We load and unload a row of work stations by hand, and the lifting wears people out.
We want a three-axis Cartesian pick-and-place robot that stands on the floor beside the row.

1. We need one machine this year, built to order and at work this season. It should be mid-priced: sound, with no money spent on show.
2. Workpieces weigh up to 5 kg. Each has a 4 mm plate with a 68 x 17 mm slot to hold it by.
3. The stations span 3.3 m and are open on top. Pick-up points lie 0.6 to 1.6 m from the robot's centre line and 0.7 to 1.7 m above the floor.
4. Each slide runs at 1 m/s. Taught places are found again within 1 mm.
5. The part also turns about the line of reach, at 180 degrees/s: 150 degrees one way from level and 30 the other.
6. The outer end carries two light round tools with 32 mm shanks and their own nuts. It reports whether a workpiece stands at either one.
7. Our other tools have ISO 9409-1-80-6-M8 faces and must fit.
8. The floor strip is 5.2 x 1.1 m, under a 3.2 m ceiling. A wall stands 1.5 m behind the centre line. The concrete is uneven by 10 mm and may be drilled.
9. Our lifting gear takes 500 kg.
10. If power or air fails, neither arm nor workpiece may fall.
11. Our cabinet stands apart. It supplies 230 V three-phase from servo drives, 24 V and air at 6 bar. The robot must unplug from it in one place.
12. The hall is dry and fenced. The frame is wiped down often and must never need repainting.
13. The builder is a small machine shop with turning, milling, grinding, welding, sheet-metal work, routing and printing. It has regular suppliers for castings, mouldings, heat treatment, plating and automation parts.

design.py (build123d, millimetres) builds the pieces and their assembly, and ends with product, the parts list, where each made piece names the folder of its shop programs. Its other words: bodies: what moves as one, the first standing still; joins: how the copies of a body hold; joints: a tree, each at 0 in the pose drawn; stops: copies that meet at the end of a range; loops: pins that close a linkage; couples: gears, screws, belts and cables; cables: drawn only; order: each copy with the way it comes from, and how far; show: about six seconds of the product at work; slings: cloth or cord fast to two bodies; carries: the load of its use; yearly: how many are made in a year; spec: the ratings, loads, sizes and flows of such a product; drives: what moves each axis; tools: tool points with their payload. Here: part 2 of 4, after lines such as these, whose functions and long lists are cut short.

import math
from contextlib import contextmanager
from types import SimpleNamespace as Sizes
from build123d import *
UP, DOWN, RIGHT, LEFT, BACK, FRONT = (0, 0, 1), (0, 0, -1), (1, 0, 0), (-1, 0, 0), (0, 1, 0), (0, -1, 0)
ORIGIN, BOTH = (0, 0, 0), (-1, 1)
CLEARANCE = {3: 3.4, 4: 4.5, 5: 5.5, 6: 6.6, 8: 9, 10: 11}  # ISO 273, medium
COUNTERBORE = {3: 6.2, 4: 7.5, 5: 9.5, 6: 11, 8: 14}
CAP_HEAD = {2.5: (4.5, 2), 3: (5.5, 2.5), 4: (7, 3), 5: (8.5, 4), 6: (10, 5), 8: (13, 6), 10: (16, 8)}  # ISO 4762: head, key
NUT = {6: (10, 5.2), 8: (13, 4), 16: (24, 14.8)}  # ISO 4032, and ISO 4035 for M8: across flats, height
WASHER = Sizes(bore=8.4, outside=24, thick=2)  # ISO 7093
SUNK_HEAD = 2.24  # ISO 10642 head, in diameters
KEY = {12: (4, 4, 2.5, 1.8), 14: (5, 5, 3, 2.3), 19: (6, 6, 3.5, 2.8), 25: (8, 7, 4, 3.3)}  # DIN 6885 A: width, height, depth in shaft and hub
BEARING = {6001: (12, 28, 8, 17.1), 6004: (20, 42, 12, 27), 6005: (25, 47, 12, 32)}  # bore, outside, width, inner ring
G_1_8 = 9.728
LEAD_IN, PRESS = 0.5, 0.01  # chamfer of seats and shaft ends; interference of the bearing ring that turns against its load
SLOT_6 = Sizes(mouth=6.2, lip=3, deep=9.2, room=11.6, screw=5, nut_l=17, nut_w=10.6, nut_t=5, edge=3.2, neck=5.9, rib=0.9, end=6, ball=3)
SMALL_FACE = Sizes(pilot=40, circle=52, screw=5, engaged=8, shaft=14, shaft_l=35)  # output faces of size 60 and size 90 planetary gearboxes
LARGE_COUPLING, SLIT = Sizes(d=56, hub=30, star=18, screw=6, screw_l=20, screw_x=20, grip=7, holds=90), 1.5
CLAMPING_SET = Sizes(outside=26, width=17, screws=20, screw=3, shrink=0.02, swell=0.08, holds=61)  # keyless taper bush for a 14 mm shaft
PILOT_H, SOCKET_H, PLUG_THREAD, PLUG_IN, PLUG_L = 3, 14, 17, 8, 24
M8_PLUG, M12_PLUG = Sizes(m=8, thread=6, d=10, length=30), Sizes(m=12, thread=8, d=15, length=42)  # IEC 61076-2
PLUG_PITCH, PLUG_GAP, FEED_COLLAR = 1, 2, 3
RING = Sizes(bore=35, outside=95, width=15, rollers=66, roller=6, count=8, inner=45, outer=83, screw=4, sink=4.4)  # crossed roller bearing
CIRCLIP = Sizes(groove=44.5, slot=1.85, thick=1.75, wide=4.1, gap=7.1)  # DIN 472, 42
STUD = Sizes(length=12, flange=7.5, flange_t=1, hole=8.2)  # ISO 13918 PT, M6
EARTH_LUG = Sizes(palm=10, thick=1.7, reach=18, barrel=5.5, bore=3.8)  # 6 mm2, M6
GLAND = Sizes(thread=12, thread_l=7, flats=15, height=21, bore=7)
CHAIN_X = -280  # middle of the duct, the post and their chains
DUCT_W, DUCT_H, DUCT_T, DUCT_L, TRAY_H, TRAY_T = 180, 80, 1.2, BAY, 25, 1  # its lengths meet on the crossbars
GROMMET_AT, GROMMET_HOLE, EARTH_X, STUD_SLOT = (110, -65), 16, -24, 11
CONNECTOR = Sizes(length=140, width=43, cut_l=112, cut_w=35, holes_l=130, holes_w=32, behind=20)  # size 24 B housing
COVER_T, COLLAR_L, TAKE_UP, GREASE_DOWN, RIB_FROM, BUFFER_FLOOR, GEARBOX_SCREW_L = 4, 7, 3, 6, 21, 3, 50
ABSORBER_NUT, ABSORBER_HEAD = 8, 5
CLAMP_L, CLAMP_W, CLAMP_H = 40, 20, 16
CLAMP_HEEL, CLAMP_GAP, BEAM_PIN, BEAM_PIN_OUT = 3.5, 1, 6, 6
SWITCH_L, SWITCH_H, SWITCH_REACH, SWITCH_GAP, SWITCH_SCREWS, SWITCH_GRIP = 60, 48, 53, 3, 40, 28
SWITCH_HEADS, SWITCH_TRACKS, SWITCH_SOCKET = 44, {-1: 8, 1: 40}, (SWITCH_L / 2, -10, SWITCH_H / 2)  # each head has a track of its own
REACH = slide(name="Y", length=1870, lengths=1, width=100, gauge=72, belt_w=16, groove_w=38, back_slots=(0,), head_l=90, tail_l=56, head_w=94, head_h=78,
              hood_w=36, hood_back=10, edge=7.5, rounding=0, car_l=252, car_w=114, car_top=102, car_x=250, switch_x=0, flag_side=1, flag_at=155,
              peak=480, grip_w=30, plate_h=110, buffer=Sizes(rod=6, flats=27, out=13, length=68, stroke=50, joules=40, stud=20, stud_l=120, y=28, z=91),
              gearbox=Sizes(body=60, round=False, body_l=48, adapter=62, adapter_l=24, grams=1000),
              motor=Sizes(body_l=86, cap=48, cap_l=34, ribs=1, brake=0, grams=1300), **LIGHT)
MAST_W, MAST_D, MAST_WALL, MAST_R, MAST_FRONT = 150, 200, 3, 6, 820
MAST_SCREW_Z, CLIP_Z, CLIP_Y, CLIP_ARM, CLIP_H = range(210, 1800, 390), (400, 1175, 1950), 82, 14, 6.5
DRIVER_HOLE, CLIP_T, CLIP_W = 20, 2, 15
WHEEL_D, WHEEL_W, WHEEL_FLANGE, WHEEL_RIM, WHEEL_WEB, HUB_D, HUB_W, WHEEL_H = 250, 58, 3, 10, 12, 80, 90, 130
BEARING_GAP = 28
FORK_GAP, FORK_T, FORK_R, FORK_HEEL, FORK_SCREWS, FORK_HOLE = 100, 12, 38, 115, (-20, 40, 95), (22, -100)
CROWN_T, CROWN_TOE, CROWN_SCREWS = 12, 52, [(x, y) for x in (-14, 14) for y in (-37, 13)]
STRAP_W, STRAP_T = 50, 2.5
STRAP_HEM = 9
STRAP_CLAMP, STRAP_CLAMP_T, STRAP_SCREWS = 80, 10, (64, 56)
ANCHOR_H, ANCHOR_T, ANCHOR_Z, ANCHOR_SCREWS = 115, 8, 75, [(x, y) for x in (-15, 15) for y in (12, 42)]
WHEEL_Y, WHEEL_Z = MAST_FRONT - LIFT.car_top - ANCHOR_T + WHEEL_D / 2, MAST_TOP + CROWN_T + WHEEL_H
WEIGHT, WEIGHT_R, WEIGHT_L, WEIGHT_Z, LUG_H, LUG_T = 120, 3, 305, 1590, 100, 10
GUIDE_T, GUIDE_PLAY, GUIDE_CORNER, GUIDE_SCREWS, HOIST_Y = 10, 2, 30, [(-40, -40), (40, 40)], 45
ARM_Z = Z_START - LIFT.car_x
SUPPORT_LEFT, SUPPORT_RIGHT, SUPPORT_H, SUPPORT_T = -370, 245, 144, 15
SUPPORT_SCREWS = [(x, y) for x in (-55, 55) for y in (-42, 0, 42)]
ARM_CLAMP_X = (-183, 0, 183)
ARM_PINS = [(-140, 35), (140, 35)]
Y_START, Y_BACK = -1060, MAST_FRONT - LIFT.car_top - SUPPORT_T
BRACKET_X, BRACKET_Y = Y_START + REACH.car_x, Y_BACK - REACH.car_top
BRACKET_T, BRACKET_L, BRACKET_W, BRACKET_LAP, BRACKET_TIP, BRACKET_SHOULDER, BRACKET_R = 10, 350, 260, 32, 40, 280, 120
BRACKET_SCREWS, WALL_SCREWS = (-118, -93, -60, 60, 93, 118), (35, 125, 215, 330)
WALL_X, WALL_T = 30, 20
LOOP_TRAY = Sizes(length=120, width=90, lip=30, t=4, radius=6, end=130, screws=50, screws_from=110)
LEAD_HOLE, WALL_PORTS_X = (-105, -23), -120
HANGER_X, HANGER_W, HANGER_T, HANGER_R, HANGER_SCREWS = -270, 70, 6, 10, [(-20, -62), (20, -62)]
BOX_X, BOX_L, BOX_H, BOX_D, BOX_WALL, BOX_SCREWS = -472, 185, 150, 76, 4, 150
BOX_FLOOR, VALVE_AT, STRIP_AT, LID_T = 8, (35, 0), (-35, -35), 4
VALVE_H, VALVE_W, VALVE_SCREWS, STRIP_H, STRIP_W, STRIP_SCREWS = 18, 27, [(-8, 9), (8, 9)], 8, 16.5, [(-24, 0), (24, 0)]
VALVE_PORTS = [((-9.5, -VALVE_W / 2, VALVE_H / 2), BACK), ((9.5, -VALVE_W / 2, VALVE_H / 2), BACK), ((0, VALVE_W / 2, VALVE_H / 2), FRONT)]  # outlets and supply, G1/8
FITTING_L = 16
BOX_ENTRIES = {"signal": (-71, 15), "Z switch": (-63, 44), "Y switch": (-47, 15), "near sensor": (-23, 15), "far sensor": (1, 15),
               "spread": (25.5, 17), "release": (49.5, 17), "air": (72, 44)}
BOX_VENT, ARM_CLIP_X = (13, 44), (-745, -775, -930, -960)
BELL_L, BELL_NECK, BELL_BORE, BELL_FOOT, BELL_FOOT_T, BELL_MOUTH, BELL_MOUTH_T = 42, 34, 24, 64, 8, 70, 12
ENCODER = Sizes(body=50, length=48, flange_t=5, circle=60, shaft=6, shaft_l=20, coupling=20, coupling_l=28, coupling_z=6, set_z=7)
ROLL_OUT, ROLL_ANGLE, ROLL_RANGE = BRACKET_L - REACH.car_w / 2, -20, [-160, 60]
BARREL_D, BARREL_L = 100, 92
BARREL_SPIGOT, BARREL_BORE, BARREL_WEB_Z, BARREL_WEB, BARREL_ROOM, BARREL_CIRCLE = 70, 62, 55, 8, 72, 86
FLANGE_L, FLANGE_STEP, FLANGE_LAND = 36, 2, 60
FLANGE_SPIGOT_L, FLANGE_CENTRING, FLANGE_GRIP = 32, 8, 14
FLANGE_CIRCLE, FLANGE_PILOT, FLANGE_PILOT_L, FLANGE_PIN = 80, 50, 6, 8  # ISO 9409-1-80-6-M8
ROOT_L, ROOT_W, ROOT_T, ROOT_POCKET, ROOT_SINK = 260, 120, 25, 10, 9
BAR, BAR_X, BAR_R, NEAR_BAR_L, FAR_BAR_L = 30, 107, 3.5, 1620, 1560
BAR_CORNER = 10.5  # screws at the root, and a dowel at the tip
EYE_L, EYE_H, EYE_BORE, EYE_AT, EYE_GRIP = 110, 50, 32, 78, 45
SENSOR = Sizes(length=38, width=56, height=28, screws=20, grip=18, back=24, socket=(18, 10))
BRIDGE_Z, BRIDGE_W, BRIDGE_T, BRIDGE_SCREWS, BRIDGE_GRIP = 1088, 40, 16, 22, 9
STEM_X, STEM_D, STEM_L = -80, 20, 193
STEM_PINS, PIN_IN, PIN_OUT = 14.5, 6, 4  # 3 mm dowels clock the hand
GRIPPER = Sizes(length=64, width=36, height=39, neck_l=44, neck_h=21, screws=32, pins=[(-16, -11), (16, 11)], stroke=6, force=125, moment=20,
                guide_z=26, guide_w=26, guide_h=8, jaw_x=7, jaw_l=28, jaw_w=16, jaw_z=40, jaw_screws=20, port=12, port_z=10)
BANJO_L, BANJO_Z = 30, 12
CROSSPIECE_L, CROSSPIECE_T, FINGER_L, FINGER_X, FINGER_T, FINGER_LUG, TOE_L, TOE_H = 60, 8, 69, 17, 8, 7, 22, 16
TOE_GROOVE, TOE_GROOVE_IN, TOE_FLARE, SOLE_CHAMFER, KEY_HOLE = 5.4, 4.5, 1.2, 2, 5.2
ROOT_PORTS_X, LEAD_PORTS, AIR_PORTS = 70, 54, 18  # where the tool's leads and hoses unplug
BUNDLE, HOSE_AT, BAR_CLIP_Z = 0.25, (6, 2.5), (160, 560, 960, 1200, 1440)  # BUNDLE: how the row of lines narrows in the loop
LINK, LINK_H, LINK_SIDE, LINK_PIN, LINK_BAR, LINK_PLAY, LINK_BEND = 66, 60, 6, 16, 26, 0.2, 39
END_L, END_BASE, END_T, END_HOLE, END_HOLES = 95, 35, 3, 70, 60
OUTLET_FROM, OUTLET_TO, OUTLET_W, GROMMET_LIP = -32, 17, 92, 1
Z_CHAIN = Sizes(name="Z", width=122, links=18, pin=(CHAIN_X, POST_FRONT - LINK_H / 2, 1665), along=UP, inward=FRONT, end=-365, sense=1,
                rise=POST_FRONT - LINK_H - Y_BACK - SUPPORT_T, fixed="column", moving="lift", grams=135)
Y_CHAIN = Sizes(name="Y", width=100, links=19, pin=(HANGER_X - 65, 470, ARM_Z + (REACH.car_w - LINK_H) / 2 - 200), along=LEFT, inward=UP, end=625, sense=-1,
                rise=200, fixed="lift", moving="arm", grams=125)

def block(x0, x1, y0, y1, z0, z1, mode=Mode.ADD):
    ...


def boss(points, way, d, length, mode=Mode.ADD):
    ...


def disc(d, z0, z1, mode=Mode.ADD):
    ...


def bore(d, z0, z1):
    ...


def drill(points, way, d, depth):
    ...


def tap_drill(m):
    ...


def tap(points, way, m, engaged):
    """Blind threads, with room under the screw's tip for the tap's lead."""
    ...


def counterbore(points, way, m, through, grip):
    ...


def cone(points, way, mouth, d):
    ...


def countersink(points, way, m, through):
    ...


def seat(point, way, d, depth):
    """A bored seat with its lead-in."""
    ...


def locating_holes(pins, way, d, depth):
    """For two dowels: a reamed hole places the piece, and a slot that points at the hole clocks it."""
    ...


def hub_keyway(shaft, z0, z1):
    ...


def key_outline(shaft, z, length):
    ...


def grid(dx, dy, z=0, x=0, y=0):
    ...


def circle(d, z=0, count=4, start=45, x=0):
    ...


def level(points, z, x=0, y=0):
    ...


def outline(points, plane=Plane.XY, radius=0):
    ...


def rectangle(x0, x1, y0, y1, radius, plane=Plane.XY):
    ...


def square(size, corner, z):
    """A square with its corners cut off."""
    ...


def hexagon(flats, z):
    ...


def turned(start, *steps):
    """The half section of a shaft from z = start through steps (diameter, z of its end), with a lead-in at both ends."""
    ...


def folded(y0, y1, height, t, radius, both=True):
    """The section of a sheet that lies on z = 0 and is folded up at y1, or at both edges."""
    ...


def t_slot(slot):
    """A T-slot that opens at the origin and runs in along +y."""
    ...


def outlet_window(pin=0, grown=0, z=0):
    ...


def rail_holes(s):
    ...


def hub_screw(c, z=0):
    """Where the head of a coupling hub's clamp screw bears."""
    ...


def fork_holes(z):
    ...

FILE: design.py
def make_crown_plate():
    with BuildPart() as plate:
        extrude(rectangle(-FORK_GAP / 2 - FORK_T - 6, FORK_GAP / 2 + FORK_T + 6, -CROWN_TOE, FORK_HEEL, 4), CROWN_T, UP)
        countersink(level(CROWN_SCREWS, CROWN_T), DOWN, 6, CROWN_T)
        countersink(fork_holes(0), UP, 6, CROWN_T)
    return plate.part


def make_wheel_cheek():
    lean = math.atan2(-WHEEL_H + 10, FORK_HEEL) + math.acos(FORK_R / math.hypot(WHEEL_H - 10, FORK_HEEL))
    tangent = (FORK_R * math.cos(lean), FORK_R * math.sin(lean))
    with BuildPart() as cheek:
        with BuildSketch():
            with BuildLine():
                Polyline((-FORK_R, 0), (-FORK_R, -WHEEL_H), (FORK_HEEL, -WHEEL_H), (FORK_HEEL, 10 - WHEEL_H), tangent)
                ThreePointArc(tangent, (0, FORK_R), (-FORK_R, 0))
            make_face()
        extrude(amount=FORK_T, dir=UP)
        bore(CLEARANCE[10], 0, FORK_T)
        drill([(*FORK_HOLE, 0)], UP, CLEARANCE[6], FORK_T)
        tap([(x, -WHEEL_H, FORK_T / 2) for x in FORK_SCREWS], BACK, 6, 13)
    return cheek.part


def make_wheel():
    _, outside, width, _ = BEARING[6004]
    flange, tread = WHEEL_D + 2 * WHEEL_FLANGE, WHEEL_W / 2 - WHEEL_FLANGE
    with BuildPart() as wheel:
        revolve(turned(-HUB_W / 2, (HUB_D, -WHEEL_W / 2), (flange, -tread), (WHEEL_D, tread), (flange, WHEEL_W / 2), (HUB_D, HUB_W / 2)), Axis.Z)
        for side in BOTH:
            with BuildSketch(Plane.XY.offset(side * WHEEL_WEB / 2)):
                Circle(WHEEL_D / 2 - WHEEL_RIM)
                Circle(HUB_D / 2 + 1, mode=Mode.SUBTRACT)
            extrude(amount=side * WHEEL_W, mode=Mode.SUBTRACT)
            seat((0, 0, side * HUB_W / 2), (0, 0, -side), outside - PRESS, HUB_W)
            drill([(0, 0, side * (BEARING_GAP / 2 + width))], (0, 0, side), CIRCLIP.groove, CIRCLIP.slot)
    return wheel.part


def make_wheel_axle():
    d, _, width, _ = BEARING[6004]
    inner = BEARING_GAP / 2
    with BuildPart() as axle:
        revolve(turned(-FORK_GAP / 2, (d - 1, -inner - width), (d, -inner), (d + 5, inner), (d, inner + width), (d - 1, FORK_GAP / 2)), Axis.Z)
        for side in BOTH:
            tap([(0, 0, side * FORK_GAP / 2)], (0, 0, -side), 10, 18)
    return axle.part


def make_strap_anchor():
    with BuildPart() as anchor:
        extrude(rectangle(-STRAP_CLAMP / 2, STRAP_CLAMP / 2, 0, ANCHOR_H, 3), ANCHOR_T, UP)
        countersink(level(ANCHOR_SCREWS, ANCHOR_T), DOWN, 6, ANCHOR_T)
        drill(grid(*STRAP_SCREWS, y=ANCHOR_H - STRAP_CLAMP / 2), UP, 6, ANCHOR_T)
    return anchor.part


def make_strap_clamp():
    half = STRAP_CLAMP / 2
    with BuildPart() as clamp:
        extrude(rectangle(-half, half, -half, half, 3), STRAP_CLAMP_T, UP)
        block(-STRAP_W / 2 - 0.5, STRAP_W / 2 + 0.5, -half, half, 0, STRAP_T - 0.4, Mode.SUBTRACT)  # shallower than the strap, to squeeze it
        drill(grid(*STRAP_SCREWS), UP, CLEARANCE[6], STRAP_CLAMP_T)
    return clamp.part


def make_counterweight():
    with BuildPart() as weight:
        extrude(rectangle(-WEIGHT / 2, WEIGHT / 2, -WEIGHT / 2, WEIGHT / 2, WEIGHT_R), WEIGHT_L, UP)
        tap(level(GUIDE_SCREWS, 0), UP, 8, 13)
        tap(level(GUIDE_SCREWS, WEIGHT_L), DOWN, 8, 13)
        tap([(0, HOIST_Y, WEIGHT_L)], DOWN, 10, 17)  # for a DIN 580 eye bolt: a hoist lifts the lug out of the mast to change the strap
    return weight.part


def make_weight_lug():
    with BuildPart() as lug:
        extrude(rectangle(-STRAP_CLAMP / 2, STRAP_CLAMP / 2, 0, LUG_H, 2), LUG_T, UP)
        drill(grid(*STRAP_SCREWS, y=LUG_H - STRAP_CLAMP / 2), UP, 6, LUG_T)
    return lug.part


def make_weight_guide():
    """Slides in the mast; its corners pass the screw heads."""
    wide, deep = MAST_W - 2 * MAST_WALL - GUIDE_PLAY, MAST_D - 2 * MAST_WALL - GUIDE_PLAY
    with BuildPart() as guide:
        with BuildSketch() as cross:
            Rectangle(wide, deep - 2 * GUIDE_CORNER)
            Rectangle(wide - 2 * GUIDE_CORNER, deep)
            Rectangle(STRAP_CLAMP + 16, 2 * (STRAP_CLAMP_T + 11), mode=Mode.SUBTRACT)
            fillet(cross.vertices(), 5)
        extrude(amount=GUIDE_T)
        drill(level(GUIDE_SCREWS, 0), UP, CLEARANCE[8], GUIDE_T)
        drill([(0, HOIST_Y, 0)], UP, 27, GUIDE_T)
    return guide.part


# ================================================================ arm
def make_arm_support():
    with BuildPart() as plate:
        extrude(rectangle(SUPPORT_LEFT, SUPPORT_RIGHT, -SUPPORT_H / 2, SUPPORT_H / 2, 4), SUPPORT_T, UP)
        countersink(level(SUPPORT_SCREWS, SUPPORT_T), DOWN, 8, SUPPORT_T)
        drill([p for x in ARM_CLAMP_X for p in grid(0, REACH.width + CLAMP_W, x=x)], UP, 8, SUPPORT_T)
        drill(level(ARM_PINS, 0), UP, BEAM_PIN, SUPPORT_T)
        drill(grid(END_HOLES, 0, x=CHAIN_X, y=Z_CHAIN.pin[2] + Z_CHAIN.end - END_HOLE - ARM_Z), UP, 6, SUPPORT_T)
        drill([(HANGER_X + x, y, 0) for x, y in HANGER_SCREWS], UP, 6, SUPPORT_T)
    return plate.part


def make_chain_hanger():
    drop, out = ARM_Z - Y_CHAIN.pin[2] + LINK_H / 2 + HANGER_T, Y_CHAIN.pin[1] - Y_BACK
    with BuildPart() as hanger:
        extrude(folded(out - Y_CHAIN.width / 2, 0, drop - REACH.width / 2 - 2, HANGER_T, HANGER_R, both=False), HANGER_W / 2, both=True)
        drill([(x, 0, drop + z) for x, z in HANGER_SCREWS], FRONT, CLEARANCE[6], HANGER_T)
        drill(grid(0, END_HOLES, x=Y_CHAIN.pin[0] + END_HOLE - HANGER_X, y=out), UP, CLEARANCE[6], HANGER_T)
    return hanger.part


def bracket_holes(z):
    return [(x, (REACH.car_top - REACH.seat) / 2, z) for x in BRACKET_SCREWS] + [(WALL_X + WALL_T / 2, -y, z) for y in WALL_SCREWS]


def make_bracket_plate(upper):
    half, tip = BRACKET_W / 2, WALL_X + WALL_T
    with BuildPart() as plate:
        with BuildSketch() as shape:
            Polygon((-half, BRACKET_LAP), (-half, -BRACKET_SHOULDER), (tip - BRACKET_TIP, -BRACKET_L), (tip, -BRACKET_L), (half, -BRACKET_LAP), (half, BRACKET_LAP), align=None)
            corners = shape.vertices().sort_by_distance((-half, -BRACKET_SHOULDER, 0))
            fillet(corners[1:], 3)
            fillet(shape.vertices().sort_by_distance((-half, -BRACKET_SHOULDER, 0))[0], BRACKET_R)
        extrude(amount=BRACKET_T)
        countersink(bracket_holes(BRACKET_T * upper), DOWN if upper else UP, 6, BRACKET_T)
        if upper:
            drill(grid(SWITCH_SCREWS, 0, y=REACH.car_top - REACH.switch_z), UP, 5, BRACKET_T)
            drill([(*LEAD_HOLE, 0)], UP, 11, BRACKET_T)
            drill(grid(0, END_HOLES, 0, Y_CHAIN.pin[0] - Y_CHAIN.end + END_HOLE - BRACKET_X, Y_CHAIN.pin[1] - BRACKET_Y), UP, 6, BRACKET_T)
        else:
            drill(grid(0, LOOP_TRAY.screws, 0, LOOP_TRAY.end - LOOP_TRAY.screws_from, -ROLL_OUT), UP, 5, BRACKET_T)
    return plate.part


def make_loop_tray():
    """Carries the tool's leads and hoses where they wind under the barrel; it lies on its back here."""
    t = LOOP_TRAY
    with BuildPart() as tray:
        extrude(folded(-t.length, 0, t.lip, t.t, t.radius, both=False), t.width / 2, both=True)
        drill(grid(t.screws, 0, y=-t.screws_from), UP, CLEARANCE[5], t.t)
    return tray.part


def bulkhead(x, t):
    """Holes for two sensor feed-throughs, and two air ways with a thread at each end."""
    drill(grid(0, LEAD_PORTS, x=x), UP, M8_PLUG.m + 0.2, t)
    drill(grid(0, AIR_PORTS, x=x), UP, 3.2, t)
    tap(grid(0, AIR_PORTS, x=x), UP, 5, 4)
    tap(grid(0, AIR_PORTS, t, x), DOWN, 5, 4)


def make_bracket_wall():
    half = REACH.car_w / 2
    with BuildPart() as wall:
        block(-BRACKET_L, 0, -half, half, 0, WALL_T)
        seat((-ROLL_OUT, 0, WALL_T), DOWN, BARREL_SPIGOT, WALL_T)
        with BuildSketch(Pos(-ROLL_OUT, 0)):  # room for the gearbox's square motor flange
            RectangleRounded(BARREL_SPIGOT + 3, BARREL_SPIGOT + 3, 8)
        extrude(amount=WALL_T / 2, mode=Mode.SUBTRACT)
        drill(circle(BARREL_CIRCLE, start=0, x=-ROLL_OUT), UP, CLEARANCE[6], WALL_T)
        bulkhead(WALL_PORTS_X, WALL_T)
        for side in BOTH:
            tap([(-x, side * half, WALL_T / 2) for x in WALL_SCREWS], (0, -side, 0), 6, 15)
    return wall.part


def make_encoder_bell():
    with BuildPart() as bell:
        revolve(turned(0, (BELL_FOOT, BELL_FOOT_T), (BELL_NECK, BELL_L - BELL_MOUTH_T), (BELL_MOUTH, BELL_L)), Axis.Z)
        seat(ORIGIN, UP, SMALL_FACE.pilot, PILOT_H + 0.5)
        bore(BELL_BORE, 0, BELL_L)
        drill(circle(SMALL_FACE.circle), UP, SMALL_FACE.screw, BELL_FOOT_T)
        drill(circle(ENCODER.circle, BELL_L), DOWN, 4, BELL_MOUTH_T)
        drill([(0, -BELL_NECK / 2, ENCODER.coupling_z + ENCODER.set_z)], BACK, 5.5, BELL_NECK / 2)  # the key's way to the set screw
    return bell.part


def make_roll_barrel():
    with BuildPart() as barrel:
        revolve(turned(-PILOT_H, (BARREL_SPIGOT - 0.04, 0), (BARREL_D, BARREL_L)), Axis.Z)
        bore(BARREL_BORE, -PILOT_H, BARREL_WEB_Z)
        bore(SMALL_FACE.pilot, 0, BARREL_L)
        bore(BARREL_ROOM, BARREL_WEB_Z + BARREL_WEB, BARREL_L)
        seat((0, 0, BARREL_L), DOWN, RING.outside, RING.width)
        drill(circle(SMALL_FACE.circle, BARREL_WEB_Z), UP, CLEARANCE[SMALL_FACE.screw], BARREL_WEB)
        tap(circle(BARREL_CIRCLE, start=0), UP, 6, 15)
        tap(circle(RING.outer, BARREL_L - RING.width, RING.count), DOWN, RING.screw, 10)
    return barrel.part


def flange_holes(z):
    return circle(FLANGE_CIRCLE, z, 6, 30)


def make_roll_flange():
    """Its spigot is relieved where the clamping set swells it."""
    with BuildPart() as flange:
        revolve(turned(-FLANGE_SPIGOT_L, (RING.bore - 0.3, -FLANGE_CENTRING), (RING.bore - 0.02, 0), (FLANGE_LAND, FLANGE_STEP), (BARREL_D, FLANGE_L)), Axis.Z)
        with Locations((0, 0, -FLANGE_CENTRING - 1)):
            Cone((RING.bore - 0.3) / 2, (RING.bore - 0.02) / 2, 2)
        seat((0, 0, FLANGE_L), DOWN, FLANGE_PILOT, FLANGE_PILOT_L)
        seat((0, 0, FLANGE_L - FLANGE_PILOT_L), DOWN, CLAMPING_SET.outside, FLANGE_L + FLANGE_SPIGOT_L)
        counterbore(circle(RING.inner, FLANGE_L, RING.count), DOWN, RING.screw, FLANGE_L, FLANGE_GRIP)
        tap(flange_holes(FLANGE_L), DOWN, 8, 14)
        drill([(FLANGE_CIRCLE / 2, 0, FLANGE_L)], DOWN, FLANGE_PIN, 12)
    return flange.part


# ================================================================ tool
def bar_corners(z):
    return [p for side in BOTH for p in grid(2 * BAR_CORNER, 2 * BAR_CORNER, z, side * BAR_X)]


def make_root_plate():
    with BuildPart() as plate:
        extrude(rectangle(-ROOT_L / 2, ROOT_L / 2, -ROOT_W / 2, ROOT_W / 2, 3), ROOT_T, UP)
        disc(FLANGE_PILOT - 0.04, -PILOT_H, 0)
        with BuildSketch(Plane.XY.offset(ROOT_T)):
            with GridLocations(2 * BAR_X, 0, 2, 1):
                RectangleRounded(BAR + 0.4, BAR + 0.4, BAR_R)
        extrude(amount=-ROOT_POCKET, mode=Mode.SUBTRACT)
        counterbore(flange_holes(ROOT_T), DOWN, 8, ROOT_T, ROOT_T - ROOT_SINK)
        drill([(FLANGE_CIRCLE / 2, 0, 0)], UP, FLANGE_PIN, ROOT_T)
        counterbore(grid(2 * BAR_X, 0), UP, 8, ROOT_T, ROOT_T - ROOT_SINK)
        counterbore(bar_corners(0), UP, 5, ROOT_T, ROOT_T - ROOT_SINK)
        bulkhead(ROOT_PORTS_X, ROOT_T)
    return plate.part


def bar_section():
    with BuildSketch() as section:
        RectangleRounded(BAR, BAR, BAR_R)
        with Locations(*[Rot(0, 0, turn) * Pos(0, -BAR / 2) for turn in range(0, 360, 90)]):
            t_slot(SLOT_6)
        Circle(tap_drill(8) / 2, mode=Mode.SUBTRACT)
    return section.sketch


def make_bar(length):
    with BuildPart() as bar:
        extrude(bar_section(), length)
        tap([ORIGIN], UP, 8, 19)
        tap(grid(2 * BAR_CORNER, 2 * BAR_CORNER), UP, 5, 14)
        tap([(0, 0, length)], DOWN, 8, 19)
        drill([(BAR_CORNER, BAR_CORNER, length)], DOWN, 4, 10)
    return bar.part


def make_tip_eye():
    """Takes round tooling at a bar's end."""
    with BuildPart() as eye:
        with BuildSketch() as shape:
            Rectangle(EYE_L, EYE_H, align=(Align.MIN, Align.CENTER))
            fillet(shape.vertices().group_by(Axis.X)[-1], 14)
        extrude(amount=BAR / 2, both=True)
        drill([(EYE_AT, 0, -BAR / 2)], UP, EYE_BORE, BAR)
        counterbore([(EYE_L, 0, 0)], LEFT, 8, EYE_L, EYE_GRIP)
        drill([(0, BAR_CORNER, -BAR_CORNER)], RIGHT, 4, 10)
    return eye.part


def bridge_holes(z):
    return grid(2 * BAR_X, BRIDGE_SCREWS, z)


def make_bridge():
    with BuildPart() as bridge:
        extrude(rectangle(-BAR_X - BAR / 2, BAR_X + BAR / 2, -BRIDGE_W / 2, BRIDGE_W / 2, 3), BRIDGE_T, UP)
        counterbore(bridge_holes(BRIDGE_T), DOWN, 5, BRIDGE_T, BRIDGE_GRIP)
        locating_holes(grid(STEM_PINS, 0, x=STEM_X), UP, 3, PIN_OUT + 1)
        drill([(STEM_X, 0, 0)], UP, CLEARANCE[8], BRIDGE_T)
    return bridge.part


def make_stem():
    with BuildPart() as stem:
        revolve(turned(-STEM_L, (STEM_D, 0)), Axis.Z)
        tap([ORIGIN], DOWN, 8, 14)
        tap([(0, 0, -STEM_L)], UP, 6, 17)
        drill(grid(STEM_PINS, 0), DOWN, 3, PIN_IN + 1)
        drill(grid(STEM_PINS, 0, -STEM_L), UP, 3, PIN_IN + 1)
    return stem.part


def make_crosspiece():
    g = GRIPPER
    with BuildPart() as plate:
        extrude(rectangle(-CROSSPIECE_L / 2, CROSSPIECE_L / 2, -g.width / 2, g.width / 2, 2), CROSSPIECE_T, DOWN)
        countersink([ORIGIN], DOWN, 6, CROSSPIECE_T)
        drill(grid(g.screws, 0), DOWN, CLEARANCE[5], CROSSPIECE_T)
        locating_holes(level(g.pins, 0), DOWN, 3, CROSSPIECE_T)
        locating_holes(grid(0, STEM_PINS, -CROSSPIECE_T), UP, 3, PIN_OUT + 0.5)
    return plate.part


def finger_holes(z):
    return grid(GRIPPER.jaw_screws, 0, z, GRIPPER.jaw_x + GRIPPER.jaw_l / 2)


def finger_profile():
    back, toe, inner, outer = FINGER_X + FINGER_T, FINGER_X + TOE_L, GRIPPER.jaw_x, GRIPPER.jaw_x + GRIPPER.jaw_l
    inside = [(back, FINGER_LUG), (back, FINGER_L - TOE_H), (FINGER_X, FINGER_LUG)]
    with BuildSketch(Plane.XZ) as shape:
        Polygon((inner, 0), (outer, 0), (outer, FINGER_LUG), *inside[:2], (toe, FINGER_L - TOE_H), (toe, FINGER_L), (FINGER_X, FINGER_L), inside[2], (inner, FINGER_LUG), align=None)
        fillet([shape.vertices().sort_by_distance((*corner, 0))[0] for corner in inside], 2.4)
    return shape.sketch


def make_finger():
    """Together, the toes pass a 68 x 17 slot in a workpiece's 4 mm plate; spread, their grooves close round its ends, and hold it any way up."""
    toe, middle, half = FINGER_X + TOE_L, FINGER_L - TOE_H / 2, GRIPPER.jaw_w / 2
    with BuildPart() as finger:
        extrude(finger_profile(), half, both=True)
        block(toe - TOE_GROOVE_IN, toe, -half, half, middle - TOE_GROOVE / 2, middle + TOE_GROOVE / 2, Mode.SUBTRACT)
        chamfer(finger.edges().filter_by(Axis.Y).group_by(Axis.X)[-1].sort_by(Axis.Z)[1:3], TOE_FLARE)
        chamfer(finger.edges().group_by(Axis.Z)[-1].sort_by(Axis.X)[1:], SOLE_CHAMFER)
        drill(finger_holes(0), UP, CLEARANCE[4], FINGER_LUG)
        drill(finger_holes(FINGER_L)[1:], DOWN, KEY_HOLE, TOE_H)  # the key's way to the outer screw
    return finger.part


# ================================================================ bought: guides and drives
def rail_section(rail, play=0):
    w, n, h = rail.width / 2 + play, rail.waist / 2 + play, rail.height
    half = [(w, -play), (w, h * 0.45), (n, h * 0.58), (n, h * 0.68), (w, h * 0.8), (w, h * 0.95 + play), (w - h * 0.05, h + play)]
    return outline(half + [(-y, z) for y, z in reversed(half)], Plane.YZ)


def make_rail(s):
    with BuildPart() as rail:
        extrude(rail_section(s.rail), s.length, RIGHT)
        with Locations(*[(x, 0, s.rail.height) for x in rail_holes(s)]):
            CounterBoreHole(s.rail.hole / 2, s.rail.head / 2, s.rail.sink, s.rail.height)
    return rail.part


def make_ball_block(r):
    with BuildPart() as runner:
        block(-r.steel_l / 2, r.steel_l / 2, -r.block_w / 2, r.block_w / 2, r.gap, r.top)
        block(-r.block_l / 2, r.block_l / 2, 0.5 - r.block_w / 2, r.block_w / 2 - 0.5, r.gap, r.top - 1)  # end caps with wipers
        extrude(rail_section(r, 0.05), r.block_l, both=True, mode=Mode.SUBTRACT)
        drill(grid(r.along, r.across, r.top), DOWN, r.screw, r.deep)
        for side in BOTH:  # flush grease nipples
            drill([(side * r.block_l / 2, 0, r.top - GREASE_DOWN)], (-side, 0, 0), 2.2, 2)
    return runner.part


def make_belt(s):
    # Polyurethane, cut from the roll, with both ends clamped under the carriage; drawn as a closed loop
    b, span, turn = s.belt, s.idler_x - s.drive_x, math.pi * s.radius

    def point(along, depth):
        along, r = along % s.loop, s.radius - b.land - depth
        for x, sense in ((s.drive_x, 1), (s.idler_x, -1)):
            if along <= span + turn + 1e-6:
                angle = max(along - span, 0) / s.radius
                return x + sense * (min(along, span) + r * math.sin(angle)), s.belt_w / 2, s.axis + sense * r * math.cos(angle)
            along -= span + turn

    tooth = [(-b.root / 2, 0), (-b.tip / 2, b.depth), (b.tip / 2, b.depth), (b.root / 2, 0)]
    teeth = [point(k * b.pitch + along, depth) for k in range(math.ceil((s.length - s.drive_x - s.loop) / b.pitch), math.ceil(-s.drive_x / b.pitch))
             for along, depth in tooth]  # the teeth are left off the run that moves with the carriage
    with BuildSketch(Plane.XZ.offset(-s.belt_w / 2)) as back:
        with Locations((s.drive_x + span / 2, s.axis)):
            SlotCenterToCenter(span, 2 * (s.radius + b.back))
    with BuildPart() as belt:
        extrude(Face(back.sketch.face().outer_wire(), [Wire.make_polygon(teeth)]), s.belt_w, FRONT, clean=False)
    return belt.part


def make_pulley(s):
    b, d, rim = s.belt, BEARING[s.bearing][0], s.radius - s.belt.land
    with BuildPart() as pulley:
        with BuildSketch():
            Circle(rim)
            with PolarLocations(rim, b.teeth, 90):
                Polygon((0.1, b.root / 2 + 0.3), (-b.depth - 0.2, b.tip / 2 + 0.1), (-b.depth - 0.2, -b.tip / 2 - 0.1), (0.1, -b.root / 2 - 0.3), align=None, mode=Mode.SUBTRACT)
        extrude(amount=s.belt_w / 2 + 1, both=True)
        for side in BOTH:
            boss([(0, 0, side * s.pulley_w / 2)], (0, 0, -side), b.flange, (s.pulley_w - s.belt_w) / 2 - 1)
        bore(d + 0.02, -s.pulley_w, s.pulley_w)
        hub_keyway(d, -s.pulley_w, s.pulley_w)
    return pulley.part


def make_bearing_ring(number, inner):
    # The balls are drawn as a ridge in the outer ring
    d, outside, width, ring = BEARING[number]
    back, land, side = (d / 2, ring / 2, width / 4) if inner else (outside / 2, ring / 2 + 0.05, width / 4 + 0.03)
    track = [(land, side), (land - 1, side), (land - 1, width - side), (land, width - side)]
    with BuildPart() as race:
        revolve(outline([(back, 0), (land, 0), *track, (land, width), (back, width)], Plane.XZ), Axis.Z)
    return race.part


def make_key(shaft, length):
    with BuildPart() as key:
        with BuildSketch():
            SlotOverall(length, KEY[shaft][0])
        extrude(amount=KEY[shaft][1])
        chamfer([edge for face in key.faces().filter_by(Axis.Z) for edge in face.edges()], 0.3 if shaft > 12 else 0.2)
    return key.part


def jaws(c, start, count, spread, z):
    """Sectors of a jaw coupling."""
    with BuildSketch(Plane.XY.offset(z)) as sectors:
        with PolarLocations(0, count, start):
            Polygon((0, 0), *[(c.d, side * c.d * math.tan(math.radians(spread / 2))) for side in BOTH], align=None)
        Circle(0.35 * c.d, mode=Mode.SUBTRACT)
        with BuildSketch(mode=Mode.SUBTRACT):
            Circle(2 * c.d)
            Circle(c.d / 2, mode=Mode.SUBTRACT)
    return sectors.sketch


def make_coupling_hub(c, shaft):
    with BuildPart() as hub:
        disc(c.d, 0, c.hub)
        extrude(jaws(c, 22.5, 4, 30, c.hub), c.star - 1, UP)
        bore(shaft, 0, c.hub)
        cone([ORIGIN], UP, shaft + 2 * LEAD_IN, shaft)
        block(0, c.d, -SLIT / 2, SLIT / 2, 0, c.hub, Mode.SUBTRACT)
        drill([hub_screw(c)], FRONT, COUNTERBORE[c.screw], c.d)
        drill([hub_screw(c)], BACK, CLEARANCE[c.screw], c.grip)
        drill([hub_screw(c)], BACK, c.screw, c.d)
    return hub.part


def make_coupling_star(c):
    with BuildPart() as star:
        disc(0.7 * c.d, 0, c.star)
        extrude(jaws(c, 0, 8, 15, 0), c.star, UP)
        bore(0.6 * c.d, 0, c.star)
    return star.part

def make_clamping_set():
    # Its screws draw two slit cones into each other, to a press fit on the shaft and in the hub; drawn tightened and as one ring
    c = CLAMPING_SET
    with BuildPart() as bush:
        revolve(turned(0, (c.outside + c.swell, c.width)), Axis.Z)
        bore(SMALL_FACE.shaft - c.shrink, 0, c.width)
        boss(circle(c.screws, c.width), UP, CAP_HEAD[c.screw][0], c.screw)
    return bush.part


def gear_room(g):
    """Diameter of the ring gear, and the height at which the sun begins."""
    return 0.7 * g.body, g.body_l + g.adapter_l - g.frame.shaft_l - 18


def make_gearbox_case(g):
    ring, _ = gear_room(g)
    with BuildPart() as case:
        if g.round:
            disc(g.body, 0, g.body_l)
            chamfer(case.edges().filter_by(GeomType.CIRCLE), g.body / 100)
        else:
            extrude(square(g.body, 4, 0), g.body_l)
        if g.adapter_l > 20:  # rating plate
            block(0, g.body / 2 + 0.4, -g.body / 8, g.body / 8, 0.55 * g.body_l, 0.9 * g.body_l)
        disc(g.face.pilot - 0.02, -PILOT_H, 0)
        bore(ring, 14, g.body_l)
        bore(g.face.shaft + 6.1, -PILOT_H, 14)
        drill(circle(g.face.circle), UP, g.face.screw, g.face.engaged + 2)
    return case.part


def make_gearbox_adapter(g):
    top = g.body_l + g.adapter_l
    with BuildPart() as adapter:
        extrude(square(g.adapter, 3, g.body_l), g.adapter_l)
        bore(g.frame.shaft + 14.1, g.body_l, top)
        bore(g.frame.pilot, top - PILOT_H - 1, top)
        drill(circle(g.frame.circle, top), DOWN, g.frame.screw, g.frame.screw_l - g.frame.flange + 2)
        if g.adapter_l > 20:  # the key's way to the input clamp, and its plug
            drill([(0, 0, top - 14)], RIGHT, 9, g.adapter / 2 - 3)
            boss([(g.adapter / 2, 0, top - 14)], RIGHT, 12, 1)
    return adapter.part


def make_gearbox_carrier(g):
    ring, sun = gear_room(g)
    with BuildPart() as carrier:
        revolve(turned(-g.face.shaft_l, (g.face.shaft, -PILOT_H), (g.face.shaft + 6, 14.1), (ring - 2, sun - 0.1)), Axis.Z)
        boss(circle(0.6 * ring, sun - 0.1, 3), UP, 0.4 * ring - 0.6, 12)  # planets
    return carrier.part


def make_gearbox_sun(g):
    ring, sun = gear_room(g)
    top = g.body_l + g.adapter_l
    with BuildPart() as shaft:
        revolve(turned(sun, (0.2 * ring, sun + 13), (g.frame.shaft + 20, g.body_l - 0.05), (g.frame.shaft + 14, top - PILOT_H - 2)), Axis.Z)
        bore(g.frame.shaft, top - g.frame.shaft_l - 1, top)
        hub_keyway(g.frame.shaft, top - g.frame.shaft_l - 1, top)
    return shaft.part


def motor_socket(m):
    return 0, -m.frame.square / 2 - SOCKET_H, m.body_l - 16


def make_motor(m):
    f, half, end = m.frame, m.frame.square / 2, m.body_l + m.cap_l
    stator_z, stator_l = 2 * f.flange, m.body_l - 2 * f.flange - 30
    with BuildPart() as motor:
        extrude(square(f.square, 3, 0), m.body_l)
        extrude(square(m.cap, m.cap / 6, m.body_l), m.cap_l)  # encoder cap
        with BuildSketch(Plane.XY.offset(f.flange)):  # the corners are fluted for the screws
            with Locations(*circle(f.circle + 4 * f.screw)):
                RectangleRounded(4.9 * f.screw, 4.9 * f.screw, f.screw)
        extrude(amount=m.body_l + m.cap_l, mode=Mode.SUBTRACT)
        drill(circle(f.circle), UP, CLEARANCE[f.screw], f.flange)
        disc(f.pilot - 0.02, -PILOT_H, 0)
        with BuildSketch(*[Plane.XY.offset(stator_z + k * stator_l / m.ribs) for k in range(m.ribs + 1)]):  # the end shields' seams, and the stator's ribs
            Rectangle(f.square, f.square)
            Rectangle(f.square - 1.6, f.square - 1.6, mode=Mode.SUBTRACT)
        extrude(amount=1.5, mode=Mode.SUBTRACT)
        block(half - 1, half + 0.5, -half / 3, half / 3, 0.4 * m.body_l, 0.7 * m.body_l)  # rating plates
        extrude(square(m.cap / 2, 2, end), 1.5)
        boss(circle(m.cap - 8, end, start=0), UP, 5, 2)  # the cap's screws
        boss([motor_socket(m)], BACK, 20, SOCKET_H)
        drill([motor_socket(m)], BACK, PLUG_THREAD, PLUG_IN + 1)
        bore(f.shaft + 0.1, -PILOT_H, f.flange)
        bore(half + 1, f.flange, m.body_l - 10)
    return motor.part


def make_motor_plug():
    with BuildPart() as plug:
        revolve(turned(-PLUG_IN, (PLUG_THREAD, 0), (21, PLUG_L / 2), (16, PLUG_L)), Axis.Z)
    return plug.part


def make_rotor(m):
    f = m.frame
    with BuildPart() as rotor:
        revolve(turned(-f.shaft_l, (f.shaft, f.flange + 0.1), (f.square / 2, m.body_l - 10.1)), Axis.Z)
        extrude(key_outline(f.shaft, 12 - f.shaft_l, 20), KEY[f.shaft][1])
    return rotor.part


def make_roller_ring(inner):
    p, h, c = RING.rollers / 2, RING.roller * 0.707, RING.width / 2
    with BuildPart() as ring:
        if inner:  # the crossed rollers are drawn as a ridge on this ring
            revolve(outline([(RING.bore / 2, 0), (p - 0.25, 0), (p - 0.25, c - h), (p, c - h), (p + h, c), (p, c + h), (p - 0.25, c + h), (p - 0.25, 2 * c), (RING.bore / 2, 2 * c)], Plane.XZ), Axis.Z)
            drill(circle(RING.inner, 0, RING.count), UP, RING.screw, RING.width)
        else:
            revolve(outline([(p + 0.25, 0), (RING.outside / 2, 0), (RING.outside / 2, 2 * c), (p + 0.25, 2 * c), (p + 0.25, c + h), (p + 0.25 + h, c), (p + 0.25, c - h)], Plane.XZ), Axis.Z)
            counterbore(circle(RING.outer, RING.width, RING.count), DOWN, RING.screw, RING.width, RING.width - RING.sink)
    return ring.part


def socket(plug, point, way):
    """The threaded socket that a sensor plug screws on."""
    boss([point], way, plug.m, PLUG_GAP + plug.thread)


def encoder_socket():
    return 0, -ENCODER.body / 2 - 2, ENCODER.length - 10


def make_encoder():
    e = ENCODER
    with BuildPart() as encoder:
        revolve(turned(-2, (BELL_BORE - 0.02, 0), (BELL_MOUTH, e.flange_t), (e.body, e.flange_t + e.length)), Axis.Z)
        boss([encoder_socket()], BACK, 16, e.body / 4)
        socket(M12_PLUG, encoder_socket(), FRONT)
        bore(e.shaft + 0.1, -2, 20)
        drill(circle(e.circle), UP, CLEARANCE[4], e.flange_t)
    return encoder.part


def make_encoder_shaft():
    with BuildPart() as shaft:
        revolve(turned(-ENCODER.shaft_l, (ENCODER.shaft, 19.9)), Axis.Z)
    return shaft.part


def make_encoder_coupling():
    e = ENCODER
    with BuildPart() as coupling:
        revolve(turned(0, (e.coupling, 11), (e.coupling - 3, e.coupling_l - 11), (e.coupling, e.coupling_l)), Axis.Z)
        bore(REACH.stub, 0, e.coupling_l / 2)
        bore(e.shaft, 0, e.coupling_l)
        drill([(0, 0, e.set_z), (0, 0, e.coupling_l - e.set_z)], FRONT, 4, e.coupling)
    return coupling.part


def make_buffer(s):
    """A hollow barrel of elastomer, which folds at a nearly even force."""
    b = s.buffer
    with BuildPart() as buffer:
        with BuildSketch(Plane.XZ):
            with BuildLine():
                Polyline((b.base / 2, b.length), (b.d / 4, b.length), (b.d / 4, BUFFER_FLOOR), (b.stud / 2, BUFFER_FLOOR), (b.stud / 2, 0), (b.base / 2, 0))
                ThreePointArc((b.base / 2, 0), (b.d / 2, b.length / 2), (b.base / 2, b.length))
            make_face()
        revolve(axis=Axis.Z)
    return buffer.part


def make_buffer_stud(s):
    b = s.buffer
    with BuildPart() as stud:
        disc(b.d / 2 - 0.5, BUFFER_FLOOR, 2 * BUFFER_FLOOR)
        disc(b.stud, -b.stud_l, BUFFER_FLOOR)
        extrude(hexagon(b.stud - 2, 2 * BUFFER_FLOOR), -2.5, mode=Mode.SUBTRACT)
    return stud.part


def make_absorber(s):
    # Drawn with its lock nut; the piston and the oil are left out
    b = s.buffer
    with BuildPart() as absorber:
        disc(b.stud, -b.stud_l, b.out)
        extrude(hexagon(b.flats, 0), ABSORBER_NUT)
        bore(b.rod, -b.out, b.out)
    return absorber.part


def make_absorber_rod(s):
    b = s.buffer
    with BuildPart() as rod:
        disc(b.rod, -b.out, b.length)
        disc(2 * b.rod, b.length - ABSORBER_HEAD, b.length)
    return rod.part


def make_strap():
    """Each end is folded and sewn to a hem that cannot pull through its clamp."""
    r, front, rear = WHEEL_D / 2, ARM_Z + ANCHOR_Z + ANCHOR_H - STRAP_CLAMP - WHEEL_Z, WEIGHT_Z + WEIGHT_L + LUG_H - STRAP_CLAMP - WHEEL_Z
    with BuildPart() as strap:
        with BuildSketch():
            Circle(r + STRAP_T)
            Circle(r, mode=Mode.SUBTRACT)
            Rectangle(2 * WHEEL_D, WHEEL_D, align=(Align.CENTER, Align.MAX), mode=Mode.SUBTRACT)
        extrude(amount=STRAP_W / 2, both=True)
        for side, end in ((-1, front), (1, rear)):
            block(side * r, side * (r + STRAP_T), end, 0, -STRAP_W / 2, STRAP_W / 2)
            block(side * r, side * (r + 3 * STRAP_T), end - STRAP_HEM, end, -STRAP_W / 2, STRAP_W / 2)
    return strap.part


# ================================================================ bought: drag chains
def link_plate(round_at, hollow_at, y):
    """A link's side, round about the pins at round_at and hollow about those at hollow_at."""
    r = LINK_H / 2 - 1
    with BuildSketch(Plane.XZ.offset(-y)) as plate:
        (a, b), (c, d) = [(10, 17) if x in hollow_at else (0, 0) for x in (0, LINK)]
        Polygon((a, -r), (LINK - c, -r), (LINK - d, r), (b, r), align=None)
        for x in round_at:
            with Locations((x, 0)):
                Circle(r)
        with Locations(*[(x, 0) for x in hollow_at]):
            Circle(r + 1, mode=Mode.SUBTRACT)
    return plate.sketch


def make_link(chain):
    # The stops inside its joints, which hold it straight one way and to LINK_BEND the other, are left out
    half, r = chain.width / 2, LINK_H / 2 - 1
    with BuildPart() as link:
        for side in BOTH:
            inward = (0, -side, 0)
            extrude(link_plate([0], [LINK], side * half), LINK_SIDE - LINK_PLAY, inward)
            extrude(link_plate([], [0, LINK], side * half), 2 * LINK_SIDE, inward)
            extrude(link_plate([LINK], [0], side * (half - LINK_SIDE)), LINK_SIDE, inward)
            boss([(LINK, side * half, 0)], inward, LINK_PIN, LINK_SIDE)
            block((LINK - LINK_BAR) / 2, (LINK + LINK_BAR) / 2, 2 * LINK_SIDE - half, half - 2 * LINK_SIDE, side * (r - 5), side * r)
        drill([(0, -half, 0)], BACK, LINK_PIN + LINK_PLAY, chain.width)
    return link.part


def make_chain_end(chain, sense):
    """sense -1: the fixed end, with pins; 1: the moving end, with eyes."""
    half, r = chain.width / 2 - LINK_SIDE * (sense < 0), LINK_H / 2
    with BuildPart() as end:
        for side in BOTH:
            with BuildSketch(Plane.XZ.offset(-side * half)):
                Circle(r - 6)
                add(outline([(0, 6 - r), (sense * END_BASE, -r), (sense * END_L, -r), (sense * END_L, 14 - r), (sense * 8, r - 8)][::sense]))
            extrude(amount=END_T, dir=(0, -side, 0))
            if sense < 0:
                boss([(0, side * half, 0)], (0, side, 0), LINK_PIN, LINK_SIDE)
        block(sense * END_BASE, sense * END_L, -half, half, -r, END_T - r)
        drill(grid(0, END_HOLES, -r, sense * END_HOLE), UP, CLEARANCE[6], END_T)
        if sense > 0:
            drill([(0, -half, 0)], BACK, LINK_PIN + LINK_PLAY, chain.width)
    return end.part


def make_strain_relief(chain):
    """A slit rubber block between an end link's crossbars; it grips every cable and hose."""
    half, r = chain.width / 2 - 2 * LINK_SIDE, LINK_H / 2 - 6
    with BuildPart() as relief:
        with Locations((LINK / 2, 0, 0)):
            Box(LINK_BAR + 4, 2 * half, 2 * (r + GROMMET_LIP))
            with Locations(*[(0, 0, side * (r + 2)) for side in BOTH]):
                Box(LINK_BAR, 2 * half, 4, mode=Mode.SUBTRACT)
            with Locations(*[(side * (LINK_BAR / 2 + 2), 0, 0) for side in BOTH]):
                Box(LINK_BAR - 8, 2 * half - 6, r, mode=Mode.SUBTRACT)
        for line in CABLES:
            for body, point, _ in line["through"]:
                if body == chain.bodies[0]:
                    drill([(0, spot(chain.start.inverse(), point)[1], 0)], RIGHT, line["d"], LINK)
    return relief.part


# ================================================================ bought: electrics and air
def make_limit_switch():
    with BuildPart() as switch:
        extrude(rectangle(-SWITCH_L / 2, SWITCH_L / 2, -SWITCH_REACH, 7, 3), SWITCH_H, UP)
        socket(M12_PLUG, SWITCH_SOCKET, RIGHT)
        block(-12, 12, 7, 7.5, 20, 36)  # window of its lamps
        drill([(head * SWITCH_HEADS / 2, -SWITCH_REACH, z) for head, z in SWITCH_TRACKS.items()], BACK, 12, 0.2)  # a sensing face for each end of the travel
        counterbore(grid(SWITCH_SCREWS, 0, SWITCH_H), DOWN, 5, SWITCH_H, SWITCH_GRIP)
    return switch.part


def make_sensor():
    """Tells the controller whether a workpiece stands at the bar's tip."""
    s = SENSOR
    with BuildPart() as sensor:
        extrude(rectangle(-s.length / 2, s.length / 2, -s.width / 2, s.width / 2, 5), s.height, UP)
        drill(grid(14, 0, s.height / 2, y=-s.width / 2), BACK, 10, 1)  # lenses
        socket(M8_PLUG, (-s.length / 2, *s.socket), LEFT)
        counterbore(grid(s.screws, 0, s.height), DOWN, 5, s.height, s.grip)
    return sensor.part


def gripper_ports():
    return grid(2 * GRIPPER.port, 0, GRIPPER.port_z, y=GRIPPER.width / 2)


def make_gripper():
    g = GRIPPER
    with BuildPart() as body:
        extrude(rectangle(-g.neck_l / 2, g.neck_l / 2, -g.width / 2, g.width / 2, 2), g.neck_h, UP)
        block(-g.length / 2, g.length / 2, -g.width / 2, g.width / 2, g.neck_h, g.height)
        block(-g.length, g.length, -g.guide_w / 2, g.guide_w / 2, g.guide_z, g.guide_z + g.guide_h, Mode.SUBTRACT)
        block(-g.length, g.length, -g.jaw_w / 2, g.jaw_w / 2, g.guide_z, g.height, Mode.SUBTRACT)
        drill(grid(g.screws, 0), UP, 5, 10)
        drill(level(g.pins, 0), UP, 3, PIN_OUT + 1)
        drill(gripper_ports(), FRONT, 5, 6)
    return body.part


def make_gripper_jaw():
    g, play = GRIPPER, 0.05
    end, sole = g.jaw_x + g.jaw_l, g.guide_z + play
    with BuildPart() as jaw:
        block(g.jaw_x, end, play - g.guide_w / 2, g.guide_w / 2 - play, sole, g.guide_z + g.guide_h - play)
        block(g.jaw_x, end, play - g.jaw_w / 2, g.jaw_w / 2 - play, sole, g.jaw_z)
        block(-g.jaw_x, g.jaw_x, 0.4, 4, sole, sole + 3)  # its rack, and the room for the other jaw's
        block(g.jaw_x, end, -4.5, 0.2, g.guide_z, sole + 3.5, Mode.SUBTRACT)
        drill(finger_holes(g.jaw_z), DOWN, 4, 8)
    return jaw.part


def lid_holes(z):
    return grid(BOX_L - 14, BOX_H - 14, z)


def box_wall(*entries):
    return [(at, -BOX_H / 2, z) for at, z in entries]


def make_junction_box():
    x, y = BOX_L / 2, BOX_H / 2
    with BuildPart() as box:
        extrude(rectangle(-x, x, -y, y, 6), BOX_D, UP)
        extrude(rectangle(BOX_WALL - x, x - BOX_WALL, BOX_WALL - y, y - BOX_WALL, 5, Plane.XY.offset(BOX_FLOOR)), BOX_D, UP, mode=Mode.SUBTRACT)
        boss(lid_holes(0), UP, 11, BOX_D)
        drill(lid_holes(BOX_D), DOWN, 4, 12)
        drill(grid(BOX_SCREWS, 0), UP, CLEARANCE[5], BOX_FLOOR)
        drill(level(VALVE_SCREWS, 0, *VALVE_AT), UP, 3, BOX_FLOOR)
        drill(level(STRIP_SCREWS, 0, *STRIP_AT), UP, 2.5, BOX_FLOOR)
        drill(box_wall(*BOX_ENTRIES.values(), BOX_VENT), BACK, GLAND.thread, BOX_WALL)
    return box.part


def make_junction_lid():
    with BuildPart() as lid:
        extrude(rectangle(-BOX_L / 2, BOX_L / 2, -BOX_H / 2, BOX_H / 2, 6), LID_T, UP)
        drill(lid_holes(0), UP, CLEARANCE[4], LID_T)
    return lid.part


def make_cable_gland():
    g = GLAND
    with BuildPart() as gland:
        revolve(turned(-g.thread_l, (g.thread, 9), (g.flats - 1, g.height)), Axis.Z)
        extrude(hexagon(g.flats, 0), 5)
        extrude(hexagon(g.flats, 9), 7)
        bore(g.bore, -g.thread_l, g.height)  # its seal closes on the cable; drawn open
    return gland.part


def make_box_vent():
    """Lets the valve's exhaust out of the junction box."""
    with BuildPart() as vent:
        revolve(turned(-GLAND.thread_l, (GLAND.thread, 8)), Axis.Z)
        extrude(hexagon(GLAND.flats, 0), 5)
        bore(5.5, -GLAND.thread_l, 8)
    return vent.part


def make_valve():
    with BuildPart() as valve:
        block(-30, 30, -VALVE_W / 2, VALVE_W / 2, 0, VALVE_H)
        block(-76, -30, -11, 11, 0.5, 17.5)  # pilot and coil
        for at, way in VALVE_PORTS:
            drill([at], way, G_1_8, 8)
        drill(grid(32, 0, VALVE_H / 2, y=VALVE_W / 2), FRONT, G_1_8, 8)  # exhausts
        drill(level(VALVE_SCREWS, 0), UP, CLEARANCE[3], VALVE_H)
    return valve.part


def make_fitting(thread, hose):
    with BuildPart() as fitting:
        extrude(hexagon(thread + 3.5, 0), 6)
        disc(hose + 4.5, 6, FITTING_L)
        disc(thread, -4, 0)
        bore(2.5, -4, FITTING_L)
        bore(hose, 4, FITTING_L)
    return fitting.part


def make_banjo(d):
    """Screws into a gripper's port. Its swivel takes the hose from the valve, and its top the pilot hose."""
    with BuildPart() as banjo:
        disc(5, -4, 0)
        disc(d, 0, BANJO_L - 10)
        extrude(hexagon(8, BANJO_L - 10), 10)
        boss([(0, 0, BANJO_Z)], RIGHT, 8.5, FITTING_L)
        bore(2.5, -4, BANJO_L)  # the check valve's poppet and piston are left out
        bore(4, BANJO_L - 10, BANJO_L)
        drill([(0, 0, BANJO_Z)], RIGHT, 2.4, FITTING_L)
        drill([(FITTING_L, 0, BANJO_Z)], LEFT, 4, 10)
    return banjo.part


def make_sensor_plug(p):
    with BuildPart() as plug:
        revolve(turned(0, (p.d, 1.5 * p.thread), (p.d - 1, 0.75 * p.length), (p.d / 2 + 1.5, p.length)), Axis.Z)
        bore(p.m, 0, p.thread)
    return plug.part


def feed_sockets():
    """Behind a feed-through's collar, and beyond its nut."""
    return ((0, 0, -FEED_COLLAR), DOWN), ((0, 0, ROOT_T + NUT[M8_PLUG.m][1]), UP)


def make_feed_through():
    with BuildPart() as feed:
        extrude(hexagon(11, -FEED_COLLAR), FEED_COLLAR)
        disc(M8_PLUG.m, 0, ROOT_T + NUT[M8_PLUG.m][1])
        for point, way in feed_sockets():
            socket(M8_PLUG, point, way)
    return feed.part


def make_terminal_strip():
    poles = [8 * k - 36 for k in range(10)]
    with BuildPart() as strip:
        block(-39.5, 39.5, -STRIP_W / 2, STRIP_W / 2, 0, STRIP_H)
        boss([p for x in poles for p in grid(0, 8.4, STRIP_H, x)], UP, 5.5, 5)
        drill([(x, -STRIP_W / 2, 4.8) for x in poles], BACK, 2.8, STRIP_W)
        drill(level(STRIP_SCREWS, 0), UP, 2.7, STRIP_H)
    return strip.part


def make_connector():
    """Its contacts are pins, so that the live ones are the shrouded sockets on the cabinet's cable."""
    c = CONNECTOR
    with BuildPart() as housing:
        extrude(rectangle(-c.length / 2, c.length / 2, -c.width / 2, c.width / 2, 4), 4, UP)
        extrude(rectangle(-c.cut_l / 2 - 3, c.cut_l / 2 + 3, -c.width / 2, c.width / 2, 4), 29, UP)
        block(1 - c.cut_l / 2, c.cut_l / 2 - 1, 1 - c.cut_w / 2, c.cut_w / 2 - 1, -c.behind, 0)
        block(-c.cut_l / 2, c.cut_l / 2, -c.cut_w / 2, c.cut_w / 2, 12, 29, Mode.SUBTRACT)
        boss([(x, y, 12) for x in range(-48, 49, 8) for y in (-12, -4, 4, 12)], UP, 2.4, 10)
        drill(grid(c.holes_l, c.holes_w), UP, CLEARANCE[4], 4)
    return housing.part


def make_lead_plug():
    with BuildPart() as plug:
        revolve(turned(0, (9, 8), (17, 30)), Axis.Z)
        bore(12, 20, 30)
    return plug.part


def make_grommet():
    with BuildPart() as grommet:
        revolve(turned(-DUCT_T - 2, (GROMMET_HOLE + 2 * GROMMET_LIP, -DUCT_T), (GROMMET_HOLE, 0), (GROMMET_HOLE + 5, 2)), Axis.Z)
        bore(12, -5, 5)
    return grommet.part


def make_window_grommet(t):
    with BuildPart() as grommet:
        extrude(outlet_window(), t, DOWN)
        for z, way in ((0, UP), (-t, DOWN)):
            extrude(outlet_window(0, GROMMET_LIP, z), 1.5, way)
        extrude(outlet_window(0, -2.5), 2 * t + 2, both=True, mode=Mode.SUBTRACT)
    return grommet.part


def make_cable_clip(d):
    with BuildPart() as clip:
        boss([(-CLIP_ARM, -CLIP_W / 2, CLIP_H)], BACK, 2 * CLIP_H - 0.2, CLIP_W)
        block(-CLIP_ARM, CLIP_W / 2, -CLIP_W / 2, CLIP_W / 2, 0, CLIP_T)
        drill([(-CLIP_ARM, -CLIP_W / 2, CLIP_H)], BACK, d, CLIP_W)
        bore(6.4, 0, CLIP_T)
    return clip.part


def make_slot_clip(hoses):
    """Shuts a bar's slot over a sensor's lead; with hoses, it holds these against the bar too."""
    half = SLOT_6.mouth / 2
    with BuildPart() as clip:
        block(-8, 8, -half, half, -SLOT_6.lip, 0)
        block(-8, 8, -half - 0.5, half + 0.5, -SLOT_6.lip - 0.8, -SLOT_6.lip)
        block(-8, 8, -half - 1, half + 1, 0, 0.4)
        if hoses:
            block(-8, 8, -10, 10, 0, 6)
            drill(grid(0, 2 * HOSE_AT[0], HOSE_AT[1], -8), RIGHT, 4.1, 16)
    return clip.part


def make_earth_lug():
    e = EARTH_LUG
    with BuildPart() as lug:
        disc(e.palm, 0, e.thick)
        block(0, e.reach - 7, -e.palm / 3, e.palm / 3, 0, e.thick)
        boss([(e.reach, 0, e.barrel / 2 + 0.1)], LEFT, e.barrel, 10)
        drill([(e.reach, 0, e.barrel / 2 + 0.1)], LEFT, e.bore, 6)
        bore(6.4, 0, e.thick)
    return lug.part


def make_hole_plug():
    r = DRIVER_HOLE / 2 - 0.05
    with BuildPart() as plug:
        revolve(outline([(0, 0), (r - 1.2, 0), (r - 1.2, -8.7), (r - 0.5, -8.7), (r + 0.45, -MAST_WALL - 0.4), (r + 0.45, -MAST_WALL), (r, -MAST_WALL), (r, 0),
                         (12, 0), (12, 1.2), (10, 1.5), (0, 1.5)], Plane.XZ), Axis.Z)
        with Locations((0, 0, -5.8)):  # slits between its six fingers
            with PolarLocations(r, 6, 30):
                Box(r, 2, 10, mode=Mode.SUBTRACT)
    return plug.part


# ================================================================ bought: fasteners
def make_screw(kind, m, length):
    head, key = CAP_HEAD.get(m, (6.6, 2.5))
    with BuildPart() as screw:
        disc(m, -length, 0)
        if kind == "Cap":
            disc(head, 0, m)
            extrude(hexagon(key, m), -0.55 * m, mode=Mode.SUBTRACT)
        elif kind == "Tapping":
            revolve(outline([(0, 0), (head / 2, 0), (head / 2, 1.7), (head / 3, 2.9), (0, 2.9)], Plane.XZ), Axis.Z)
            extrude(hexagon(key, 2.9), -1.5, mode=Mode.SUBTRACT)
        elif kind == "Jack":
            extrude(hexagon(NUT[m][0], 0), 10)
        else:
            if kind == "Sunk":
                revolve(outline([(0, 0), (SUNK_HEAD * m / 2, 0), (0, -SUNK_HEAD * m / 2)], Plane.XZ), Axis.Z)
            extrude(hexagon(m / 2, 0), -m / 2, mode=Mode.SUBTRACT)
    return screw.part


def make_nut(m):
    with BuildPart() as nut:
        extrude(hexagon(NUT[m][0], 0), NUT[m][1])
        bore(m, 0, NUT[m][1])
    return nut.part


def make_lock_nut(m):
    with BuildPart() as nut:
        add(make_nut(m))
        disc(NUT[m][0] - 1, NUT[m][1], m + 1)
        bore(m, 0, m + 1)
    return nut.part


def make_washer():
    with BuildPart() as washer:
        disc(WASHER.outside, 0, WASHER.thick)
        fillet(washer.edges().sort_by(Axis.Z)[-1], 0.2 * WASHER.thick)
        bore(WASHER.bore, 0, WASHER.thick)
    return washer.part


def make_slot_nut(s):
    half = [(s.neck / 2, s.rib), (s.neck / 2, 0), (s.nut_w / 2, 0), (s.nut_w / 2, -s.edge), (s.nut_w / 2 - s.nut_t + s.edge, -s.nut_t)]
    with BuildPart() as nut:
        extrude(outline(half + [(-y, z) for y, z in reversed(half)], Plane.YZ.offset(-s.end)), s.nut_l, RIGHT)
        with Locations((s.nut_l - s.end - s.ball / 2 - 0.6, 0, s.ball / 2 + s.lip - s.deep)):
            Sphere(s.ball / 2)
        bore(s.screw, -s.nut_t, s.rib)
    return nut.part


def make_dowel(d, length):
    with BuildPart() as dowel:
        revolve(turned(0, (d, length)), Axis.Z)
    return dowel.part


def make_weld_stud():
    with BuildPart() as stud:
        disc(STUD.flange, 0, STUD.flange_t)
        disc(6, 0, STUD.length)
    return stud.part


def make_circlip():
    c = CIRCLIP
    with BuildPart() as clip:
        disc(c.groove, 0, c.thick)
        drill([(0, -0.2 * c.wide, 0)], UP, c.groove - 1.6 * c.wide, c.thick)
        block(-c.gap / 2, c.gap / 2, -c.groove, 0, 0, c.thick, Mode.SUBTRACT)
    return clip.part


# ================================================================ what stands where, in the order of assembly
PLACES, BODIES, STEPS = {}, {"bed": []}, [[]]
JOINS, JOINTS, STOPS, COUPLES, LOOPS, DRIVES = [], [], [], [], [], []
FLIP = Rot(0, 180, 0)


def frame(origin=ORIGIN, z=UP, x=None):
    return Plane(origin=origin, z_dir=z, x_dir=x).location


def spot(place, point=ORIGIN):
    return [round(v, 3) for v in (place * Pos(point)).position]


def heading(place, way=UP):
    return tuple(round(v, 6) for v in (place * Pos(way)).position - place.position)


def lay(name, body, place):
    """Adds a copy of a piece to a body, and gives the copy's name."""
    PLACES.setdefault(name, []).append(place)
    BODIES.setdefault(body, []).append(f"{name}-{len(PLACES[name])}")
    return BODIES[body][-1]
